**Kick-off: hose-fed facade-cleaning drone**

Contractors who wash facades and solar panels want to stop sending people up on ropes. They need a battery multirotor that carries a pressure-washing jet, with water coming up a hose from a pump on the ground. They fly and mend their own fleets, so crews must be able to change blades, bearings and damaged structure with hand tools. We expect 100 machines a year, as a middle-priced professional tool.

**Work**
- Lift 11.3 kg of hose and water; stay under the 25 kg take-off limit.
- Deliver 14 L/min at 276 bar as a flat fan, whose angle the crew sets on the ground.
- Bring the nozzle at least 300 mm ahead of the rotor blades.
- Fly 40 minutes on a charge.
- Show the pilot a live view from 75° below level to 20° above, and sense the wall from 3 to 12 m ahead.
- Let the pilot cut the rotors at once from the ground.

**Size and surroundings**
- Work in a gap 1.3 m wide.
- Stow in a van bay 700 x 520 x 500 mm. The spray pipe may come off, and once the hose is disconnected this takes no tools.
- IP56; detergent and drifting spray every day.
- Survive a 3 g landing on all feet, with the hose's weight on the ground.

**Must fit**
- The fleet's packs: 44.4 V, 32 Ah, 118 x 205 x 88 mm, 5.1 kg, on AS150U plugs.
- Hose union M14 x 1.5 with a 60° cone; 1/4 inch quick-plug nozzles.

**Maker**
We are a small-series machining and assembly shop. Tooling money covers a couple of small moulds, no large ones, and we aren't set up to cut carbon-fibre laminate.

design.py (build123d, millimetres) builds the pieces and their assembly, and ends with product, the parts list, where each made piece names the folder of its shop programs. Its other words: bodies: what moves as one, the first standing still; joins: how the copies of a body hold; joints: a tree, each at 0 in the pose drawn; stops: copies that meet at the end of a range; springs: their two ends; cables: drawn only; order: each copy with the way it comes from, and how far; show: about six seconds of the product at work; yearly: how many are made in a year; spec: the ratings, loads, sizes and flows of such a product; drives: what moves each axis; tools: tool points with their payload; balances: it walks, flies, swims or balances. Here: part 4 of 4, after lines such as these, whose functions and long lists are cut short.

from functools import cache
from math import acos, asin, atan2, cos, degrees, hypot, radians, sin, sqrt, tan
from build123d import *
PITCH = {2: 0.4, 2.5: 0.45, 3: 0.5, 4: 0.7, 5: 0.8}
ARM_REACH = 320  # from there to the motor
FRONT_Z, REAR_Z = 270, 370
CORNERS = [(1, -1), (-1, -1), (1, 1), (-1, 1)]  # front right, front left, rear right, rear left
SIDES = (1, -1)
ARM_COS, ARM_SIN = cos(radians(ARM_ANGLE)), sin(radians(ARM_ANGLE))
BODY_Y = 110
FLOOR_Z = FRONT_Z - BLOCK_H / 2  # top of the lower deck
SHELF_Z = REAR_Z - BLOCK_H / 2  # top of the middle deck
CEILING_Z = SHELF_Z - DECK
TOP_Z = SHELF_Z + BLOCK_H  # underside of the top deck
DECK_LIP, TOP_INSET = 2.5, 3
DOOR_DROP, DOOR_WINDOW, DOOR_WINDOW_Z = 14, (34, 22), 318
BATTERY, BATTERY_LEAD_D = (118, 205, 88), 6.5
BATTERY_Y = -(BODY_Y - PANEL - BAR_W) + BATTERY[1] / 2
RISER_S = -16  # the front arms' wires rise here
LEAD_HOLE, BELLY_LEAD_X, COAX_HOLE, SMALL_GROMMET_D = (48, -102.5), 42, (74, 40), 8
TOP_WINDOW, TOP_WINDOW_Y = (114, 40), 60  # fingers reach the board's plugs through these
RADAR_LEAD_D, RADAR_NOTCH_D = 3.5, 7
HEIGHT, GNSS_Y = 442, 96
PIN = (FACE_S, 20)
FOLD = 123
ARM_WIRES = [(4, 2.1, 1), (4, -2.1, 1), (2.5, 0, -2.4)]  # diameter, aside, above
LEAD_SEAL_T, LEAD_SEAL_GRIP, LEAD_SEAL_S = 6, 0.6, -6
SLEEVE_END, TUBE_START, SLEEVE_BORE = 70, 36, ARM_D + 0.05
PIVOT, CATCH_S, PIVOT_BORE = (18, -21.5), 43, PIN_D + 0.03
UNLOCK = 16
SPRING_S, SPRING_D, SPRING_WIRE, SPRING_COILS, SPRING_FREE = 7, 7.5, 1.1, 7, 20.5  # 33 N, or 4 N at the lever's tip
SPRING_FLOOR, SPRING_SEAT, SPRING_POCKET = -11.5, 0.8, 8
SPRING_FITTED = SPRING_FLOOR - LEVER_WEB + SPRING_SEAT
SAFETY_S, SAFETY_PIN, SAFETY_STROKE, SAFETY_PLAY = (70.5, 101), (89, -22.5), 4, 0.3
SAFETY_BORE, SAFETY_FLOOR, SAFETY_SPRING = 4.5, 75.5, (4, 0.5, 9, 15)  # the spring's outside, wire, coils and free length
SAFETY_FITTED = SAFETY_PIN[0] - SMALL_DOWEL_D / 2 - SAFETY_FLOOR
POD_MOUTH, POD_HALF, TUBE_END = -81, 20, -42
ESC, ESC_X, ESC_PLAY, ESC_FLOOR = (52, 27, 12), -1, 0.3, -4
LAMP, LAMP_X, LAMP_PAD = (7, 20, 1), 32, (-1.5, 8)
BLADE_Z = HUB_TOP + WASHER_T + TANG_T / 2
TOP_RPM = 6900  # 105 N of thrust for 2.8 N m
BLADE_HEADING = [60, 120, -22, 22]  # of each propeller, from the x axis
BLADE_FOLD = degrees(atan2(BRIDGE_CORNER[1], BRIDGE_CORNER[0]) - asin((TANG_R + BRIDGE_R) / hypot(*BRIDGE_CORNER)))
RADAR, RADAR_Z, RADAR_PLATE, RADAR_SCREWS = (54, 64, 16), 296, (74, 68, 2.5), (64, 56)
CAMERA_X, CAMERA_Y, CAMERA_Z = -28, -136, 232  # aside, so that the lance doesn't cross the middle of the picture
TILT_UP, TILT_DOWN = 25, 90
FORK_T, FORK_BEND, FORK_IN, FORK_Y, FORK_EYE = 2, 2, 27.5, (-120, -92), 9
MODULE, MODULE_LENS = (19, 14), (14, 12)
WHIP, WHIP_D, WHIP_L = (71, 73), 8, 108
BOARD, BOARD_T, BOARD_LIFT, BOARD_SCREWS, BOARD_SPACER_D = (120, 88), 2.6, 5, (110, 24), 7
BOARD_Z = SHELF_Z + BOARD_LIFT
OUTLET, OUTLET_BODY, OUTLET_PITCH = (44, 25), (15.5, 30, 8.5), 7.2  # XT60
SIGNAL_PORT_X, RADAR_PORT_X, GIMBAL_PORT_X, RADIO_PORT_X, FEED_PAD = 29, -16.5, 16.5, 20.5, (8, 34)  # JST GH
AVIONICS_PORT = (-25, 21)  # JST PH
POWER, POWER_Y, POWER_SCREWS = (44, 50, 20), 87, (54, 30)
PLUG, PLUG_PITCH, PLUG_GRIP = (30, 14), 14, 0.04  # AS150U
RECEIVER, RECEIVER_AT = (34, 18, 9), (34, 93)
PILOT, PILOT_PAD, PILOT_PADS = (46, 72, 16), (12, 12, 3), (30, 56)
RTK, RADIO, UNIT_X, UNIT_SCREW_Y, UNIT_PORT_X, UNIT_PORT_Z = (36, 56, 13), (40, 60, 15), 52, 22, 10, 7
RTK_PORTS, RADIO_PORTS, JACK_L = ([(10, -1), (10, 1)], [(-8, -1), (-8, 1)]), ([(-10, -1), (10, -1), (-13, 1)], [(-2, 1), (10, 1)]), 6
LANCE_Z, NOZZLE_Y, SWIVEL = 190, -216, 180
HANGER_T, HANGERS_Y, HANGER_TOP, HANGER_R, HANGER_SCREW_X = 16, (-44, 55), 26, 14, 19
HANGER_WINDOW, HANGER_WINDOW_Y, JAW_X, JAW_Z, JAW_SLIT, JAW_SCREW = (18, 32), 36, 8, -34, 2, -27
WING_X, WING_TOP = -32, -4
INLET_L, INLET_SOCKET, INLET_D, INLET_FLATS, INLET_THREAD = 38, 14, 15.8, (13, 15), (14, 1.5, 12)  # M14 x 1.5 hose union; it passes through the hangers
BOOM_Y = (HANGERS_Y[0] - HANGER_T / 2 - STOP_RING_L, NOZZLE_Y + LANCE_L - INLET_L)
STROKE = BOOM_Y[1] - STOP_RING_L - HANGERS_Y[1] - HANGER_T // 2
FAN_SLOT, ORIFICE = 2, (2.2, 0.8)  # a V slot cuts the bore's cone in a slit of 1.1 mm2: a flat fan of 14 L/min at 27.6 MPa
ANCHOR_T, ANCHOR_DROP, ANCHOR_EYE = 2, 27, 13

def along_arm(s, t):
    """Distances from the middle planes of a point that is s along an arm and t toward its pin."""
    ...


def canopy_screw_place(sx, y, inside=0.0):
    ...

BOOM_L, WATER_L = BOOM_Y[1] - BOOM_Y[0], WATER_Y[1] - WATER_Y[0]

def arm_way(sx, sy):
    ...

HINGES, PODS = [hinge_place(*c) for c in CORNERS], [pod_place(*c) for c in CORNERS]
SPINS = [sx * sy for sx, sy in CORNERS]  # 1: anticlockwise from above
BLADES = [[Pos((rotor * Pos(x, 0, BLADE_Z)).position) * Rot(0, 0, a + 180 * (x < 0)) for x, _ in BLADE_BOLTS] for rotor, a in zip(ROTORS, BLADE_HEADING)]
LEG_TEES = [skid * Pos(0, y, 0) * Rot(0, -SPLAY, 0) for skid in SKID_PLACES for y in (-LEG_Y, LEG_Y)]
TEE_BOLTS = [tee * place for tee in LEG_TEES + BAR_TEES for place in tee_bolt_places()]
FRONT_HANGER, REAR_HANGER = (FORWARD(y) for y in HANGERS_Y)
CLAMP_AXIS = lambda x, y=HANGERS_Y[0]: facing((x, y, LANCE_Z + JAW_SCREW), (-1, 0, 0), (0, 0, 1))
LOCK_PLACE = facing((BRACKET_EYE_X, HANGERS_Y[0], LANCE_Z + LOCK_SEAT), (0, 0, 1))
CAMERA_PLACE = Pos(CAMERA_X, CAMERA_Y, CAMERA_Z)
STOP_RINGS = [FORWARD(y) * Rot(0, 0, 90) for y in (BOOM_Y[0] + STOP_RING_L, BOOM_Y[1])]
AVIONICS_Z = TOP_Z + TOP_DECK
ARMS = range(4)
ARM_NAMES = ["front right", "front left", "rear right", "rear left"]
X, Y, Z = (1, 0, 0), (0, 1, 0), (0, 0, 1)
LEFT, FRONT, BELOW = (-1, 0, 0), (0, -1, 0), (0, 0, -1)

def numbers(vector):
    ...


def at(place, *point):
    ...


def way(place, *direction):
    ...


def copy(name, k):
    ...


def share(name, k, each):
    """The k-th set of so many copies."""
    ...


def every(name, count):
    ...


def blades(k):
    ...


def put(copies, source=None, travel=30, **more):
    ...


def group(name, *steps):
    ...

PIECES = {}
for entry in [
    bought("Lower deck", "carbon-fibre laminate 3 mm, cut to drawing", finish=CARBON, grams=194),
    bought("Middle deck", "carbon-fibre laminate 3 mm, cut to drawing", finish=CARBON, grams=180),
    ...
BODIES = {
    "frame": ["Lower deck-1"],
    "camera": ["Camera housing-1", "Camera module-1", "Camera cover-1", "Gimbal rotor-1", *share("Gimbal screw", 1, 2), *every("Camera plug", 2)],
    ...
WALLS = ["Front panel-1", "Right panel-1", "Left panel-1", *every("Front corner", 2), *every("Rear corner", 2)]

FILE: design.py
# Every screw in a metal thread is set with medium threadlocker; only those that spin have a join for it
JOINS = [
    *[[name, "Middle deck-1", "glue"] for name in ("Battery pad-1", "Battery pad-2", "Canopy gasket-1")],
    ["Door pad-1", "Door-1", "glue"],
    *[[panel, "Lower deck-1", "glue"] for panel in WALLS],  # set upright in a fixture, in sealant that shuts the seams and that a knife can cut; the tabs hold them between the decks
    *[[copy(piece, k), copy("Hinge block", k + 2), "glue"] for piece in ("Notch filler", "Notch tape") for k in (0, 1)],
    *[[copy("Filler tape", k), copy("Notch filler", k), "glue"] for k in (0, 1)],
    *[[seal, "Middle deck-1", "press"] for seal in every("Riser seal", 2)],
    ["Plug seal-1", "Power module-1", "glue"],
    ["Stop receiver-1", "Top deck-1", "glue"],
    *[[pad, other, "glue"] for pad in every("Damping pad", 4) for other in ("Top deck-1", "Flight controller-1")],
    *[[plug, "Power board-1", "solder"] for plug in every("Arm plug", 4)],  # only the socket is soldered; its plug is drawn as one with it
    ["Battery plug-1", "Power module-1", "press"],  # its sprung contacts grip, and a hand pulls it out
    *[[cap, "Canopy-1", "glue"] for cap in every("Antenna cap", 2)],
    *[[copy("Canopy insert", k), copy("Canopy rail", k % 2), "press"] for k in ARMS],
    *[[copy("Foot", k), copy("Skid", k // 2), "glue"] for k in ARMS],
    *[[insert, copy("Battery rail", k), "press"] for k in (0, 1) for insert in share("Rail insert", k, 3)],
    *[[name, "Camera fork-1", "press"] for name in ("Camera pin-1", "Lead bush-1", *every("Fork nut", 4))],
    *[[nut, "Front panel-1", "press"] for nut in every("Radar nut", 4)],
    *[[name, "Camera housing-1", "glue"] for name in ("Camera module-1", "Camera cover-1")],
    *[[plug, "Camera housing-1", "press"] for plug in every("Camera plug", 2)],
    ["Lock insert-1", "Side bracket-1", "press"],
    ["Wing knob-1", "Wing screw-1", "press"],
    ["Hose inlet-1", "Water tube-1", "solder"],  # silver-brazed by torch
    ["Boom-1", "Water tube-1", "glue"],
    ["Quick coupler-1", "Water tube-1", "glue"],  # anaerobic sealant locks and seals the thread
    ["Nozzle-1", "Quick coupler-1", "snap"],  # balls under the coupler's sliding sleeve lock it
    *[[name, "Nozzle-1", "glue"] for name in ("Nozzle jet-1", "Nozzle collar-1")],
]
CLAMP_OPEN = {"clamp lock": -180, "lance clamp": -90}
JOINTS = [
    {"name": "camera pitch", "type": "hinge", "on": "frame", "moves": "camera", "at": at(CAMERA_PLACE, 0, 0, 0), "axis": LEFT, "range": [-TILT_DOWN, TILT_UP]},
    {"name": "clamp lock", "type": "screw", "on": "frame", "moves": "lock screw", "at": at(LOCK_PLACE, 0, 0, 0), "axis": BELOW, "pitch": PITCH[3], "range": [-15 * 360, 0], "comes_out": True},
    {"name": "lance clamp", "type": "screw", "on": "frame", "moves": "wing screw", "at": at(CLAMP_AXIS(WING_X), 0, 0, 0), "axis": X, "pitch": PITCH[5], "range": [-360, 0],
     "after": {"clamp lock": -180}},
    {"name": "lance", "type": "turn-slide", "on": "frame", "moves": "lance", "at": at(FRONT_HANGER, 0, 0, 0), "axis": FRONT, "range": {"slide": [0, STROKE], "turn": [0, SWIVEL]},
     "after": CLAMP_OPEN, "holds_by": ["Front hanger-1", "Boom-1"]},
]
STOPS = [
    {"joint": "lance clamp", "at": -360, "between": ["Wing screw-1", "Lock screw-1"]},
    {"joint": "lance.slide", "at": 0, "between": ["Stop ring-1", "Front hanger-1"]},
    {"joint": "lance.slide", "at": STROKE, "between": ["Stop ring-2", "Rear hanger-1"]},
]
SPRINGS = []
DRIVES = [{"joint": "camera pitch", "by": ["Gimbal stator-1", "Gimbal rotor-1"], "rated": 0.015, "peak": 0.03, "speed": 90}]
STOWED, STOWED_ASIDE = 88, 36  # each blade is swung back along its arm; the rear pairs lie aside, clear of the front ones


def stowed(k, turns=0):
    """Joint values that lay an arm's blades along it."""
    name, (sx, sy) = ARM_NAMES[k], CORNERS[k]
    rotor = SPINS[k] * (degrees(atan2(sy * ARM_SIN, sx * ARM_COS)) + 90 - BLADE_HEADING[k]) - STOWED_ASIDE * (sy > 0)
    return {f"{name} rotor": round(rotor % 360) + 360 * turns, f"{name} blade A": STOWED, f"{name} blade B": -STOWED}


for k, name in enumerate(ARM_NAMES):
    hinge, pod, one = HINGES[k], PODS[k], lambda piece: copy(piece, k)
    arm, lever, safety, rotor = (f"{name} {body}" for body in ("arm", "lever", "safety", "rotor"))
    BODIES[arm] = [*map(one, ("Arm sleeve", "Sleeve screw", "Sleeve nut", "Key screw", "Arm tube", "Pod base", "Pod shell", "Pod clamp", "Pod dowel", "Drain plug", "Lamp lens", "Lamp board")),
                   *map(one, ("Speed controller", "Motor base", "Stator", "Phase plug")),
                   *share("Hinge bush", k, 2), *share("Pod screw", k, 4), *share("Motor screw", k, 4), *share("Motor spacer", k, 4), *share("Bearing outer ring", k, 2)]
    BODIES[lever] = [*map(one, ("Lock lever", "Lever pin", "Catch pin", "Safety pin")), *share("Lever clip", k, 2)]
    BODIES[safety] = [one("Safety catch")]
    BODIES[rotor] = [*map(one, ("Magnet ring", "Motor bell", "Motor shaft", "Shaft shim", "Bearing spacer", "Shaft screw", "Hub", "Hub plate")), *share("Blade washer", k, 4),
                     *[c for piece in ("Bearing inner ring", "Hub screw", "Blade bolt") for c in share(piece, k, 2)]]
    JOINS += [
        *[[piece, one("Hinge block"), "press"] for piece in (*share("Block dowel", k, 2), one("Lead seal"))],
        *[[bush, one("Arm sleeve"), "press"] for bush in share("Hinge bush", k, 2)],
        *[[clip, one(pin), "snap"] for clip, pin in zip(share("Lever clip", k, 2), ("Lever pin", "Catch pin"))],
        [one("Safety pin"), one("Lock lever"), "press"],
        *[[one(clamp), one("Arm tube"), "clamp"] for clamp in ("Arm sleeve", "Pod clamp")],
        [one("Arm sleeve"), one("Arm tube"), "glue"],  # the epoxy also keeps the metal off the carbon
        [one("Pod dowel"), one("Pod clamp"), "press"],
        [one("Drain plug"), one("Pod shell" if k < 2 else "Pod base"), "press"],
        *[[one(piece), one("Pod base"), "glue"] for piece in ("Pod shell", "Lamp lens", "Lamp board", "Speed controller")],
        *[[ring, one("Motor base"), "press"] for ring in share("Bearing outer ring", k, 2)],
        *[[ring, one("Motor shaft"), "press"] for ring in share("Bearing inner ring", k, 2)],  # a push fit, held between shoulder and end cap
        *[[screw, one(piece), "glue"] for kind, piece in (("Blade bolt", "Hub"), ("Hub screw", "Motor bell")) for screw in share(kind, k, 2)],
        [one("Shaft screw"), one("Motor shaft"), "glue"],
        [one("Stator"), one("Motor base"), "press"],
        [one("Phase plug"), one("Stator"), "solder"],
        [one("Magnet ring"), one("Motor bell"), "glue"],
        [one("Motor shaft"), one("Motor bell"), "press"],
    ]
    JOINTS += [
        {"name": f"{name} lock", "type": "hinge", "on": "frame", "moves": lever, "at": at(hinge, *PIVOT), "axis": way(hinge, 0, 0, -1), "range": [0, UNLOCK], "after": {safety: SAFETY_STROKE}},
        {"name": safety, "type": "slide", "on": lever, "moves": safety, "at": at(hinge, *SAFETY_PIN), "axis": way(hinge, 1, 0, 0), "range": [0, SAFETY_STROKE]},
        {"name": f"{name} fold", "type": "hinge", "on": "frame", "moves": arm, "at": at(hinge, *PIN), "axis": way(hinge, 0, 0, 1), "range": [0, FOLD],
         "after": {safety: SAFETY_STROKE, f"{name} lock": UNLOCK, **stowed(k)}, "holds_by": [one("Catch pin"), one("Arm sleeve")]},
        {"name": rotor, "type": "hinge", "on": arm, "moves": rotor, "at": at(pod, 0, 0, BLADE_Z), "axis": (0, 0, SPINS[k])},
    ]
    STOPS += [
        {"joint": f"{name} lock", "at": 0, "between": [one("Catch pin"), one("Arm sleeve")]},
        {"joint": f"{name} lock", "at": UNLOCK, "between": [one("Lock lever"), one("Hinge block")]},
        *[{"joint": safety, "at": travel, "between": [one("Safety catch"), one("Safety pin")]} for travel in (0, SAFETY_STROKE)],
        *[{"joint": f"{name} fold", "at": angle, "between": [one("Arm sleeve"), one("Hinge block")]} for angle in (0, FOLD)],
    ]
    for letter, blade, place, washer in zip("AB", blades(k), BLADES[k], share("Blade washer", k, 4)):
        joint, limit = f"{name} blade {letter}", round(BLADE_FOLD, 1)
        BODIES[joint] = [blade]
        JOINTS.append({"name": joint, "type": "hinge", "on": rotor, "moves": joint, "at": at(place, 0, 0, 0), "axis": Z, "range": [-limit, limit], "holds_by": [washer, blade]})
        STOPS += [{"joint": joint, "at": angle, "between": [blade, one("Hub")]} for angle in (-limit, limit)]
    SPRINGS.append({"copy": one("Lever spring"), "from": ["frame", at(hinge, SPRING_S, SPRING_FLOOR)], "to": [lever, at(hinge, SPRING_S, SPRING_FLOOR - SPRING_FITTED)]})
    SPRINGS.append({"copy": one("Safety spring"), "from": [safety, at(hinge, SAFETY_FLOOR, SAFETY_PIN[1])], "to": [lever, at(hinge, SAFETY_FLOOR + SAFETY_FITTED, SAFETY_PIN[1])]})
    DRIVES.append({"joint": rotor, "by": [one("Stator"), one("Magnet ring")], "rated": 1.8, "peak": 3, "speed": TOP_RPM * 6})


def block_steps(k):
    return [group(f"{ARM_NAMES[k]} block", put(copy("Hinge block", k)), put(share("Block dowel", k, 2), BELOW, 12)), put(f"@{ARM_NAMES[k]} block", Z, 10)]


def arm_steps(k):
    """Builds a motor, then its arm; the arm's leads are threaded through the block and plugged in, and the arm is pinned on."""
    name, hinge, pod, one = ARM_NAMES[k], HINGES[k], PODS[k], lambda piece: copy(piece, k)
    top, bottom, outward, inward = way(pod, 0, 0, 1), way(pod, 0, 0, -1), way(hinge, 1, 0, 0), way(hinge, -1, 0, 0)
    head_side, screw_side, pin_side, lever_side = way(hinge, 0, 0, 1), way(hinge, 0, 0, -1), way(hinge, 0, 1, 0), way(hinge, 0, -1, 0)
    (outer_low, outer_high), (inner_low, inner_high), bushes, discs, clips = (
        share(piece, k, 2) for piece in ("Bearing outer ring", "Bearing inner ring", "Hinge bush", "Disc spring", "Lever clip"))
    return [
        group(f"{name} bell", put(one("Motor bell")), put(one("Magnet ring"), bottom, 10), put(one("Motor shaft"), top, 40)),
        group(f"{name} stator", put(one("Stator")), put(one("Phase plug"), bottom, 10)),
        # A tube through the empty lower seat backs the upper inner ring as the shaft goes in; the lower bearing follows under a ram on both its rings, with the base held by its flange
        group(f"{name} motor", put(one("Motor base")), put([outer_high, inner_high], top, 10), put(f"@{name} stator", top, 40), put(f"@{name} bell", top, 35),
              put([outer_low, inner_low], bottom, 15), *[put(one(piece), bottom, 15) for piece in ("Shaft shim", "Bearing spacer", "Shaft screw")]),
        group(f"{name} sleeve", put(one("Arm sleeve")), put(bushes[0], head_side, 15), put(bushes[1], screw_side, 15)),
        group(f"{name} clamp", put(one("Pod clamp")), put(one("Pod dowel"), top, 10)),
        group(f"{name} arm", put(one("Pod base")), put([one("Speed controller"), one("Lamp board"), one("Lamp lens")], top, 20), put(one("Arm tube"), top, 20),
              put(f"@{name} clamp", top, 20), put(one("Pod shell"), top, 25), put(one("Drain plug"), Z, 8), put(share("Pod screw", k, 4) + share("Motor spacer", k, 4), top, 25),
              put(f"@{name} motor", top, 20), put(share("Motor screw", k, 4), bottom, 35), put(f"@{name} sleeve", inward, 45),
              put(one("Key screw"), pin_side, 15), put(one("Sleeve screw"), Z, 30), put(one("Sleeve nut"), BELOW, 15)),
        put(one("Lead seal"), outward, 45),
        put(f"@{name} arm", outward, 20),
        put(one("Hinge pin"), head_side, 40),
        *[put(piece, screw_side, 12) for piece in (*discs, one("Hinge washer"), one("Hinge screw"))],
        put(one("Lever spring"), lever_side, 20),
        group(f"{name} lever", put(one("Lock lever")), put(one("Catch pin"), Z, 28), put(clips[1], inward, 10)),
        put(f"@{name} lever", lever_side, 14),
        put(one("Lever pin"), Z, 28),
        put(clips[0], inward, 10),
        group(f"{name} safety", put(one("Safety catch")), put(one("Safety spring"), outward, 30)),
        put(f"@{name} safety", outward, 42),
        put(one("Safety pin"), Z, 28),
    ]


def propeller_steps(k):
    top, washers, one = way(PODS[k], 0, 0, 1), share("Blade washer", k, 4), lambda piece: copy(piece, k)
    return [
        group(f"{ARM_NAMES[k]} propeller", put(one("Hub")), put(washers[:2], top, 10), put(blades(k), top, 10), put(washers[2:], top, 10),
              put(one("Hub plate"), top, 10), put(share("Blade bolt", k, 2), top, 20)),
        put(f"@{ARM_NAMES[k]} propeller", top, 10),
        put(share("Hub screw", k, 2), top, 25),
    ]


def tee_bolt_steps(*bolts):
    return [step for k in bolts for step in (put(copy("Tee nut", k), way(TEE_BOLTS[k], 0, 0, -1), 8), put(copy("Tee bolt", k), way(TEE_BOLTS[k], 0, 0, 1), 28))]


def leg_steps(k):
    down = way(LEG_TEES[k], 0, 0, -1)
    return [group(f"leg {k + 1}", put(copy("Leg", k)), put(copy("Tee", k), down, 25), *tee_bolt_steps(2 * k + 1)), put(f"@leg {k + 1}", down, 40), put(copy("Leg bolt", k), way(LEG_TEES[k], 1, 0, 0), 30)]


ORDER = [
    put("Lower deck-1"),
    *[step for k in (0, 1) for step in (group(f"rail {k + 1}", put(copy("Battery rail", k)), put(share("Rail insert", k, 3), BELOW, 8)), put(f"@rail {k + 1}", Z, 10))],
    put(every("Rail screw", 6), BELOW, 10),
    put(every("Leg socket", 4), Z, 10), put(every("Socket screw", 12), BELOW, 15),
    group("camera fork", put("Camera fork-1"), put(every("Fork nut", 4), BELOW, 8)),
    put(["Front hanger-1", "Rear hanger-1", "Panel bar-2", "Fork pad-1"], BELOW, 10), put("@camera fork", BELOW, 10),
    put([*every("Hanger screw", 4), *share("Bar screw", 1, 2), *every("Fork screw", 4)], Z, 15),
    group("side bracket", put("Side bracket-1"), put("Lock insert-1", Z, 10)),
    put("@side bracket", FRONT, 25), put(every("Bracket screw", 2), FRONT, 15),
    group("wing screw", put("Wing screw-1"), put("Wing knob-1", LEFT, 15)),
    put("@wing screw", LEFT, 85), put("Lock screw-1", Z, 12),
    put("Hose anchor-1", LEFT, 10), put("Anchor screw-1", LEFT, 25),
    put(every("Whip antenna", 2), BELOW, 15), put(every("Whip nut", 2), Z, 10), put("Small grommet-1", Z, 10),
    *block_steps(0), *block_steps(1), put(every("Short post", 6) + every("Long post", 6), Z, 10),
    put(every("Frame bolt", 6), BELOW, 50), put(every("Post screw", 6), BELOW, 15),
    *[step for k in ARMS for step in leg_steps(k)],
    group("crossbar", put("Crossbar-1"), put("Tee-5", X, 25), put("Tee-6", LEFT, 25), *tee_bolt_steps(9, 11)),
    put("@crossbar", BELOW, 30), put(every("Skid", 2), FRONT, 260), *tee_bolt_steps(0, 2, 4, 6, 8, 10),
    put(["Foot-1", "Foot-4"], Y, 80), put(["Foot-2", "Foot-3"], FRONT, 80),
    group("nose", put("Front panel-1"), put(every("Radar nut", 4), Y, 8)),
    put("@nose", Z, 40), put(WALLS[1:3], Z, 40), put(WALLS[3:], Z, 40),
    group("board", put("Power board-1"), put(every("Arm plug", 4), Z, 10)),
    group("middle deck", put("Middle deck-1"), put(["Panel bar-1", "Battery pad-1", "Battery pad-2"], BELOW, 10), put(share("Bar screw", 0, 2), Z, 12),
          put(every("Small grommet", 4)[1:], Z, 10), put("Canopy gasket-1", Z, 10),
          put(["Power module-1", *every("Board spacer", 4), *every("Canopy rail", 2)], Z, 10), put("@board", Z, 10),
          put(every("Module screw", 4) + every("Board screw", 4) + every("Canopy rail screw", 4), BELOW, 20), put(every("Board nut", 4), Z, 10),
          *[put(copy("Canopy insert", k), way(canopy_screw_place(sx, 0), 0, 0, 1), 8) for k, (sx, _) in enumerate(CORNERS)]),
    put("@middle deck", Z, 20), put(every("Deck spacer", 6), Z, 15), put(every("Panel screw", 2), FRONT, 12), put("Plug seal-1", Y, 10),
    put("Radar-1", FRONT, 10), put(every("Radar screw", 4), FRONT, 25),
    *block_steps(2), *block_steps(3), put(every("Notch filler", 2), Z, 10), put(every("Filler tape", 2), Z, 40),
    group("top deck", put("Top deck-1"), put(["RTK receiver-1", "Radio unit-1", "Stop receiver-1", *every("GNSS antenna", 2), *every("Damping pad", 4)], Z, 15),
          put(every("Unit screw", 4) + every("Antenna screw", 4), BELOW, 15), put("Flight controller-1", Z, 20)),
    put("@top deck", Z, 20), put(share("Frame bolt", 1, 6) + share("Post screw", 1, 6), Z, 50), put(every("Notch tape", 2), Z, 40),
    *[step for k in ARMS for step in arm_steps(k)],
    *[put(copy("Riser seal", k), path=[[0, 0, 12], numbers(arm_way(*CORNERS[k]) * -32), [0, 0, 45]]) for k in (0, 1)],
    group("camera", put("Camera housing-1"), put(["Gimbal rotor-1", "Gimbal stator-1"], X, 15), put(share("Gimbal screw", 1, 2), path=[[-8, 0, 0], [0, -25, 0]]),
          put(every("Camera plug", 2), LEFT, 8), put("Camera module-1", FRONT, 30), put("Camera cover-1", FRONT, 12)),
    put("@camera", FRONT, 30), put(share("Gimbal screw", 0, 2), X, 10), put("Lead bush-1", X, 10), put("Camera pin-1", LEFT, 15),
    group("boom", put("Water tube-1"), put("Hose inlet-1", Y, 20), put("Boom-1", FRONT, WATER_L)),
    put("@boom", Y, 260), put("Stop ring-1", FRONT, 130), put("Stop ring-2", Y, 60), put(["Ring screw-1", "Ring knob-1"], way(STOP_RINGS[0], 1, 0, 0), 10),
    group("nozzle", put("Nozzle-1"), put("Nozzle jet-1", Y, 40), put("Nozzle collar-1", FRONT, 15)),
    put("Quick coupler-1", FRONT, 15), put("Nozzle seal-1", FRONT, 25), put("@nozzle", FRONT, 25),
    group("canopy", put("Canopy-1"), put(every("Antenna cap", 2), Z, 25)),
    put("@canopy", Z, 100),
    *[put(copy(piece, k), way(canopy_screw_place(sx, 0), 0, 0, 1), 12) for k, (sx, _) in enumerate(CORNERS) for piece in ("Canopy washer", "Canopy screw")],
    *[step for k in ARMS for step in propeller_steps(k)],
    put("Battery-1", Y, 220),
    group("door", put("Door-1"), put("Door pad-1", FRONT, 10)),
    put("@door", path=[[0, 0, -4], [0, 20, 0]]), put(every("Door screw", 2), Y, 15), put("Battery plug-1", Y, 20),
]


RED, DARK, GREY = "#a8201a rubber", "black rubber", "#55575a rubber"
SLACK_START, SLACK_R, SLACK_PITCH, SLACK_TURNS = 108, 7.5, 52, 3  # a loose twist in each arm tube gives the 43 mm that the fold draws out
SHEATH_D, SHEATH_END = 10, 96  # a stiff sheath binds the leads across each hinge: it slides back into the tube as the arm opens, so no loop stays between the stop faces
PORT_Y, PORT_Z = BOARD[1] / 2, BOARD_Z + BOARD_T + 2.2
PLUG_Y, PLUG_Z = POWER_Y + POWER[1] / 2 + 24, SHELF_Z + POWER[2] / 2
PILOT_Z, UNIT_Z = AVIONICS_Z + PILOT_PAD[2] + 6, AVIONICS_Z + UNIT_PORT_Z
BATTERY_BACK, WAY_Y = BATTERY_Y + BATTERY[1] / 2, LEAD_HOLE[1] - 0.5


def lead(d, finish, *runs):
    """A cable of straight runs and round bends; each run is a body and its corners."""
    corners = [(body, Vector(point)) for body, *points in runs for point in points]
    ways = [(b - a).normalized() for (_, a), (_, b) in zip(corners, corners[1:])]
    through = [(*corners[0], ways[0])]
    for (body, corner), before, after in zip(corners[1:], ways, ways[1:]):
        back = 3.3 * d * tan(radians(before.get_angle(after)) / 2)
        through += [(body, corner - before * back, before), (body, corner + after * back, after)] if back > 0.2 else [(body, corner, after)]
    through.append((*corners[-1], ways[-1]))
    return {"d": d, "finish": finish, "through": [[body, numbers(point), numbers(heading)] for body, point, heading in through]}


def fixed(d, finish, *points):
    return lead(d, finish, ("frame", *points))


def arm_leads(k):
    """Supply pair and signal lead from the power board to a pod, their sheath, and the lamp's pair."""
    (sx, sy), pod, arm = CORNERS[k], PODS[k], f"{ARM_NAMES[k]} arm"
    level, plug_end, plug_z = (FRONT_Z if sy < 0 else REAR_Z), OUTLET[1] + OUTLET_BODY[1] - 2, BOARD_Z + BOARD_T + OUTLET_BODY[2] / 2

    def point(s, t, z):
        x, y = along_arm(s, t)
        return sx * x, sy * y, z

    plugs = [(RED if side * sx * sy < 0 else DARK, OUTLET[0] + side * OUTLET_PITCH / 2, plug_end, plug_z) for side in SIDES] + [(GREY, SIGNAL_PORT_X, PORT_Y, PORT_Z)]
    leads = [lead(SHEATH_D, DARK, ("frame", point(LEAD_SEAL_S + LEAD_SEAL_T, 0, level), point(6, 0, level)), (arm, point(TUBE_START + 10, 0, level), point(SHEATH_END, 0, level)))]
    for (d, t, rise), (finish, x, y, z) in zip(ARM_WIRES, plugs):
        riser, high = RISER_S + rise, REAR_Z + (rise if sy > 0 else -rise)
        body = [(sx * x, sy * y, z), (sx * x, sy * (y + 9), z), point(-32, t, high)]
        body += [point(riser, t, high), point(riser, t, level + rise)] if sy < 0 else []
        turns = [atan2(rise, t) + radians(60 * n) for n in range(6 * SLACK_TURNS + 1)]
        slack = [point(SLACK_START + SLACK_PITCH * n / 6, SLACK_R * cos(a), level + SLACK_R * sin(a)) for n, a in enumerate(turns)]
        tube = [point(s, t, level + rise) for s in (TUBE_START + 10, SHEATH_END, ARM_REACH + TUBE_END - 2, ARM_REACH + ESC_X - ESC[0] / 2)]
        leads.append(lead(d, finish, ("frame", *body, point(6, t, level + rise)), (arm, *tube[:2], *slack, *tube[2:])))
    for finish, side in ((RED, 1), (DARK, -1)):
        y = side * LAMP_PAD[1]
        leads.append(lead(1, finish, (arm, at(pod, ESC_X + ESC[0] / 2, y, 4.5), at(pod, LAMP_X + LAMP_PAD[0], y, 4.5), at(pod, LAMP_X + LAMP_PAD[0], y, LAMP[2]))))
    return leads


def gimbal_lead(dx, dy, dz):
    """From beside the camera's axis, across above the lance, then back and up through the grommets in both decks."""
    low, high, y = BELLY_LEAD_X + dx, LEAD_HOLE[0] + dx, WAY_Y - dz
    return [(low - 6, CAMERA_Y + dy, CAMERA_Z + dz), (low, y, CAMERA_Z + dz), (low, y, FLOOR_Z + 15), (high, y, CEILING_Z - 20)]


def camera_lead(finish, dz):
    x, y, z = LEAD_HOLE[0] + 1.2, CAMERA_Y - 1.1, CAMERA_Z + dz
    return lead(1.1, finish, ("camera", (CAMERA_X + MODULE[0] / 2, y, z)), ("frame", (CAMERA_X + FORK_IN + FORK_T, y, z), *gimbal_lead(1.2, -1.1, dz), (x, WAY_Y - dz, TOP_Z - 8 + dz),
                (20 + dz, -TOP_WINDOW_Y, TOP_Z - 8 + dz), (20 + dz, -TOP_WINDOW_Y, UNIT_Z + dz), (UNIT_X + 10, -52, UNIT_Z + dz), (UNIT_X + 10, -RADIO[1] / 2, UNIT_Z + dz)))


def whip_lead(sx):
    x, y = sx * COAX_HOLE[0], COAX_HOLE[1]
    riser = [(sx * WHIP[0], WHIP[1], FLOOR_Z + 6), (sx * WHIP[0], WHIP[1], FLOOR_Z + 20), (x, y, CEILING_Z - 30), (x, y, TOP_Z - 6), (sx * 22, TOP_WINDOW_Y, TOP_Z - 6)]
    jack = UNIT_X + RADIO_PORTS[1][sx > 0][0]
    return fixed(2, DARK, *riser, (sx * 22, TOP_WINDOW_Y, UNIT_Z + 4 - 3 * sx), (jack, 52 + 2 * sx, UNIT_Z + 2), (jack, RADIO[1] / 2 + JACK_L, UNIT_Z))


def gnss_lead(sy):
    low = TOP_Z - 3
    return fixed(2, DARK, (0, sy * (GNSS_Y - 3.2), low), (0, sy * (GNSS_Y - 12), low), (-20, sy * (TOP_WINDOW_Y + 5), low), (-20, sy * (TOP_WINDOW_Y + 5), UNIT_Z),
                 (-UNIT_X - 8, sy * 50, UNIT_Z), (-UNIT_X - 8, sy * (RTK[1] / 2 + JACK_L), UNIT_Z))


def pilot_link(x, size):
    """From the flight controller to the unit beside it, at their front ends."""
    side = 1 if x > 0 else -1
    return fixed(2.5, GREY, (side * 15, -PILOT[1] / 2, PILOT_Z), (side * 15, -46, PILOT_Z), (x - side * UNIT_PORT_X, -46, UNIT_Z), (x - side * UNIT_PORT_X, -size[1] / 2, UNIT_Z))


def unit_supply(side, x, size):
    """From the power board's rear edge to the radio unit (1) or the RTK receiver (-1)."""
    port, y = side * RADIO_PORT_X, TOP_WINDOW_Y - 5
    return fixed(2.5, GREY, (port, PORT_Y, PORT_Z), (port, y, PORT_Z), (port, y, UNIT_Z + 1), (x, 44, UNIT_Z), (x, size[1] / 2, UNIT_Z))

# Rails
#   drives, 44.4 V, 240 A peak, 50 A in hover: battery > AS150U plug > power module (fuse, current sensor, switch) > power board, two 6.5 leads (8 AWG) each way
#   avionics, 44.4 V, 0.6 A: the power module's fused outlet, ahead of its switch > power board, a 3.0 pair > three 100 V step-down converters, each behind its own fuse:
#     12 V, 1 A > radio unit (0.6 A with the camera module, which it feeds with 5 V) and RTK receiver (0.13 A)
#     12 V, 1 A > radar (0.17 A) and gimbal motor (0.5 A)
#     5 V, 1 A > flight controller (0.8 A), on two pins each way
#   5 V, 0.1 A: each speed controller > its lamp board, two 1.0 leads
# Drives and inputs
#   each motor, 65 A peak: its 80 A speed controller, by the phase plug; it has no brake, and the controller reads the windings for the angle
#   each speed controller: XT60 outlet, two 4.0 leads (12 AWG), and a 2.5 signal lead from the flight controller by way of the power board
#   gimbal motor with encoder and driver, 0.5 A: 12 V and CAN from the power board, a 2.5 four-core lead
#   camera module: radio unit, two 1.1 micro-coax leads for supply and video, which twist in the gimbal motor's hollow shaft
#   radar: 12 V and CAN from the power board, a 3.5 lead
#   RTK receiver and radio unit: 12 V from the power board and data to the flight controller, 2.5 leads
#   GNSS antennas: RTK receiver; whip antennas: radio unit; 2.0 coax
#   on the power board each pin-out has a plug of its own: JST GH 2 speed controllers, GH 3 radio and RTK supply, GH 4 radar, GH 5 gimbal, GH 12 flight controller, PH 2 avionics feed
#   stop button: in the pilot's hand, as no one can reach the body between the propellers. Its receiver is fed ahead of the power module's switch, and works that switch,
#     by a 2.5 three-core lead. The drives are dead at plug-in until the button is released, and from a press until it is released again; the avionics stay on
CABLES = [
    *[fixed(BATTERY_LEAD_D, finish, (x, BATTERY_BACK, DOOR_WINDOW_Z), (x, PLUG_Y + 24, DOOR_WINDOW_Z), (x, PLUG_Y + 24, PLUG_Z), (x, PLUG_Y, PLUG_Z))
      for finish, x in ((RED, PLUG_PITCH / 2), (DARK, -PLUG_PITCH / 2))],
    *[fixed(BATTERY_LEAD_D, finish, (x, POWER_Y - POWER[1] / 2, PLUG_Z), (x, FEED_PAD[1], BOARD_Z + BOARD_T + 3.3)) for finish, x in ((RED, FEED_PAD[0]), (DARK, -FEED_PAD[0]))],
    *[cable for k in ARMS for cable in arm_leads(k)],
    fixed(3, GREY, (0, -PORT_Y, PORT_Z), (0, -TOP_WINDOW_Y, PORT_Z), (5, -TOP_WINDOW_Y, PILOT_Z), (5, -PILOT[1] / 2, PILOT_Z)),
    unit_supply(1, UNIT_X - 13, RADIO), unit_supply(-1, UNIT_PORT_X - UNIT_X, RTK),
    fixed(3, RED, (-15, POWER_Y - POWER[1] / 2, SHELF_Z + 17), (-15, 48, SHELF_Z + 17), (AVIONICS_PORT[0], 36, TOP_Z - 4), (*AVIONICS_PORT, TOP_Z - 4), (*AVIONICS_PORT, BOARD_Z + BOARD_T + 6)),
    fixed(2, GREY, (-5, TOP_WINDOW_Y + 6, SHELF_Z + POWER[2]), (-5, TOP_WINDOW_Y + 6, PILOT_Z), (-5, PILOT[1] / 2, PILOT_Z)),
    fixed(2.5, GREY, (RECEIVER_AT[0], RECEIVER_AT[1] - RECEIVER[1] / 2, AVIONICS_Z + 5), (RECEIVER_AT[0], 72, AVIONICS_Z + 5), (RECEIVER_AT[0], 72, SHELF_Z + 13), (POWER[0] / 2, 72, SHELF_Z + 13)),
    fixed(RADAR_LEAD_D, DARK, (0, -BODY_Y - DECK_LIP, RADAR_Z + RADAR[1] / 2), (0, -BODY_Y - DECK_LIP, SHELF_Z + 13), (RADAR_PORT_X, -70, PORT_Z), (RADAR_PORT_X, -PORT_Y, PORT_Z)),
    fixed(2.5, DARK, (CAMERA_X + FORK_IN, CAMERA_Y + 1, CAMERA_Z), *gimbal_lead(-1, 1, 0), (LEAD_HOLE[0] - 1, WAY_Y, PORT_Z), (GIMBAL_PORT_X, -70, PORT_Z), (GIMBAL_PORT_X, -PORT_Y, PORT_Z)),
    camera_lead(DARK, 0.6), camera_lead(GREY, -0.6),
    pilot_link(-UNIT_X, RTK), pilot_link(UNIT_X, RADIO),
    *[cable for side in SIDES for cable in (whip_lead(side), gnss_lead(side))],
]


def spin(turns):
    return {f"{name} rotor": 360 * turns for name in ARM_NAMES}


SHOW = [
    {"move": CLAMP_OPEN, "seconds": 0.3},
    {"move": {"lance.slide": STROKE, "lance.turn": SWIVEL, "camera pitch": TILT_UP}, "seconds": 1},
    {"move": dict.fromkeys(CLAMP_OPEN, 0), "seconds": 0.3},
    {"move": {**spin(4), "camera pitch": -TILT_DOWN}, "seconds": 1.6, "steady": True},
    {"move": {**spin(6), "camera pitch": 0}, "seconds": 0.8, "steady": True},
    {"move": {**{joint: value for k in ARMS for joint, value in stowed(k, 6).items()}, **CLAMP_OPEN, **{f"{name} safety": SAFETY_STROKE for name in ARM_NAMES}}, "seconds": 0.6},
    {"move": {**{f"{name} lock": UNLOCK for name in ARM_NAMES}, "lance.slide": 0, "lance.turn": 0}, "seconds": 0.6},
    {"move": {f"{name} fold": FOLD for name in ARM_NAMES[:2]}, "seconds": 0.7},
    {"move": {f"{name} fold": FOLD for name in ARM_NAMES[2:]}, "seconds": 0.7},
]

product = {
    "name": "Hose-fed facade-cleaning quadcopter",
    "yearly": 100,
    "pieces": PIECES,
    "bodies": BODIES,
    "joins": JOINS,
    "joints": JOINTS,
    "stops": STOPS,
    "springs": SPRINGS,
    "drives": DRIVES,
    "tools": [{"on": "Hose anchor-1", "at": [-JAW_X - ANCHOR_T / 2, HANGERS_Y[1], LANCE_Z + JAW_SCREW - ANCHOR_DROP], "payload_kg": 11.3}],
    "balances": True,
    "cables": CABLES,
    "order": ORDER,
    "show": SHOW,
    "spec": {
        "grams": 7400 + 5100,
        "size": [None, None, HEIGHT],
        "volts": 44.4,
        "ip": 56,
        "run_hours": 0.67,
        "mates": [["Hose inlet-1", "M14x1.5"]],
        "flows": [{"of": "water", "bar": 276, "in": [0, BOOM_Y[1] + INLET_L - 2, LANCE_Z], "out": [0, NOZZLE_Y + 2.5, LANCE_Z], "bore": ORIFICE[1]}],
        "loads": [
            {"in": "Water tube-1", "bar": 276},
            {"on": "Nozzle-1", "newtons": 110, "way": Y},
            {"on": "Hose anchor-1", "newtons": 111, "way": BELOW},
            *[{"on": copy("Hub", k), "newtons": 105, "way": Z} for k in ARMS],
        ],
    },
}
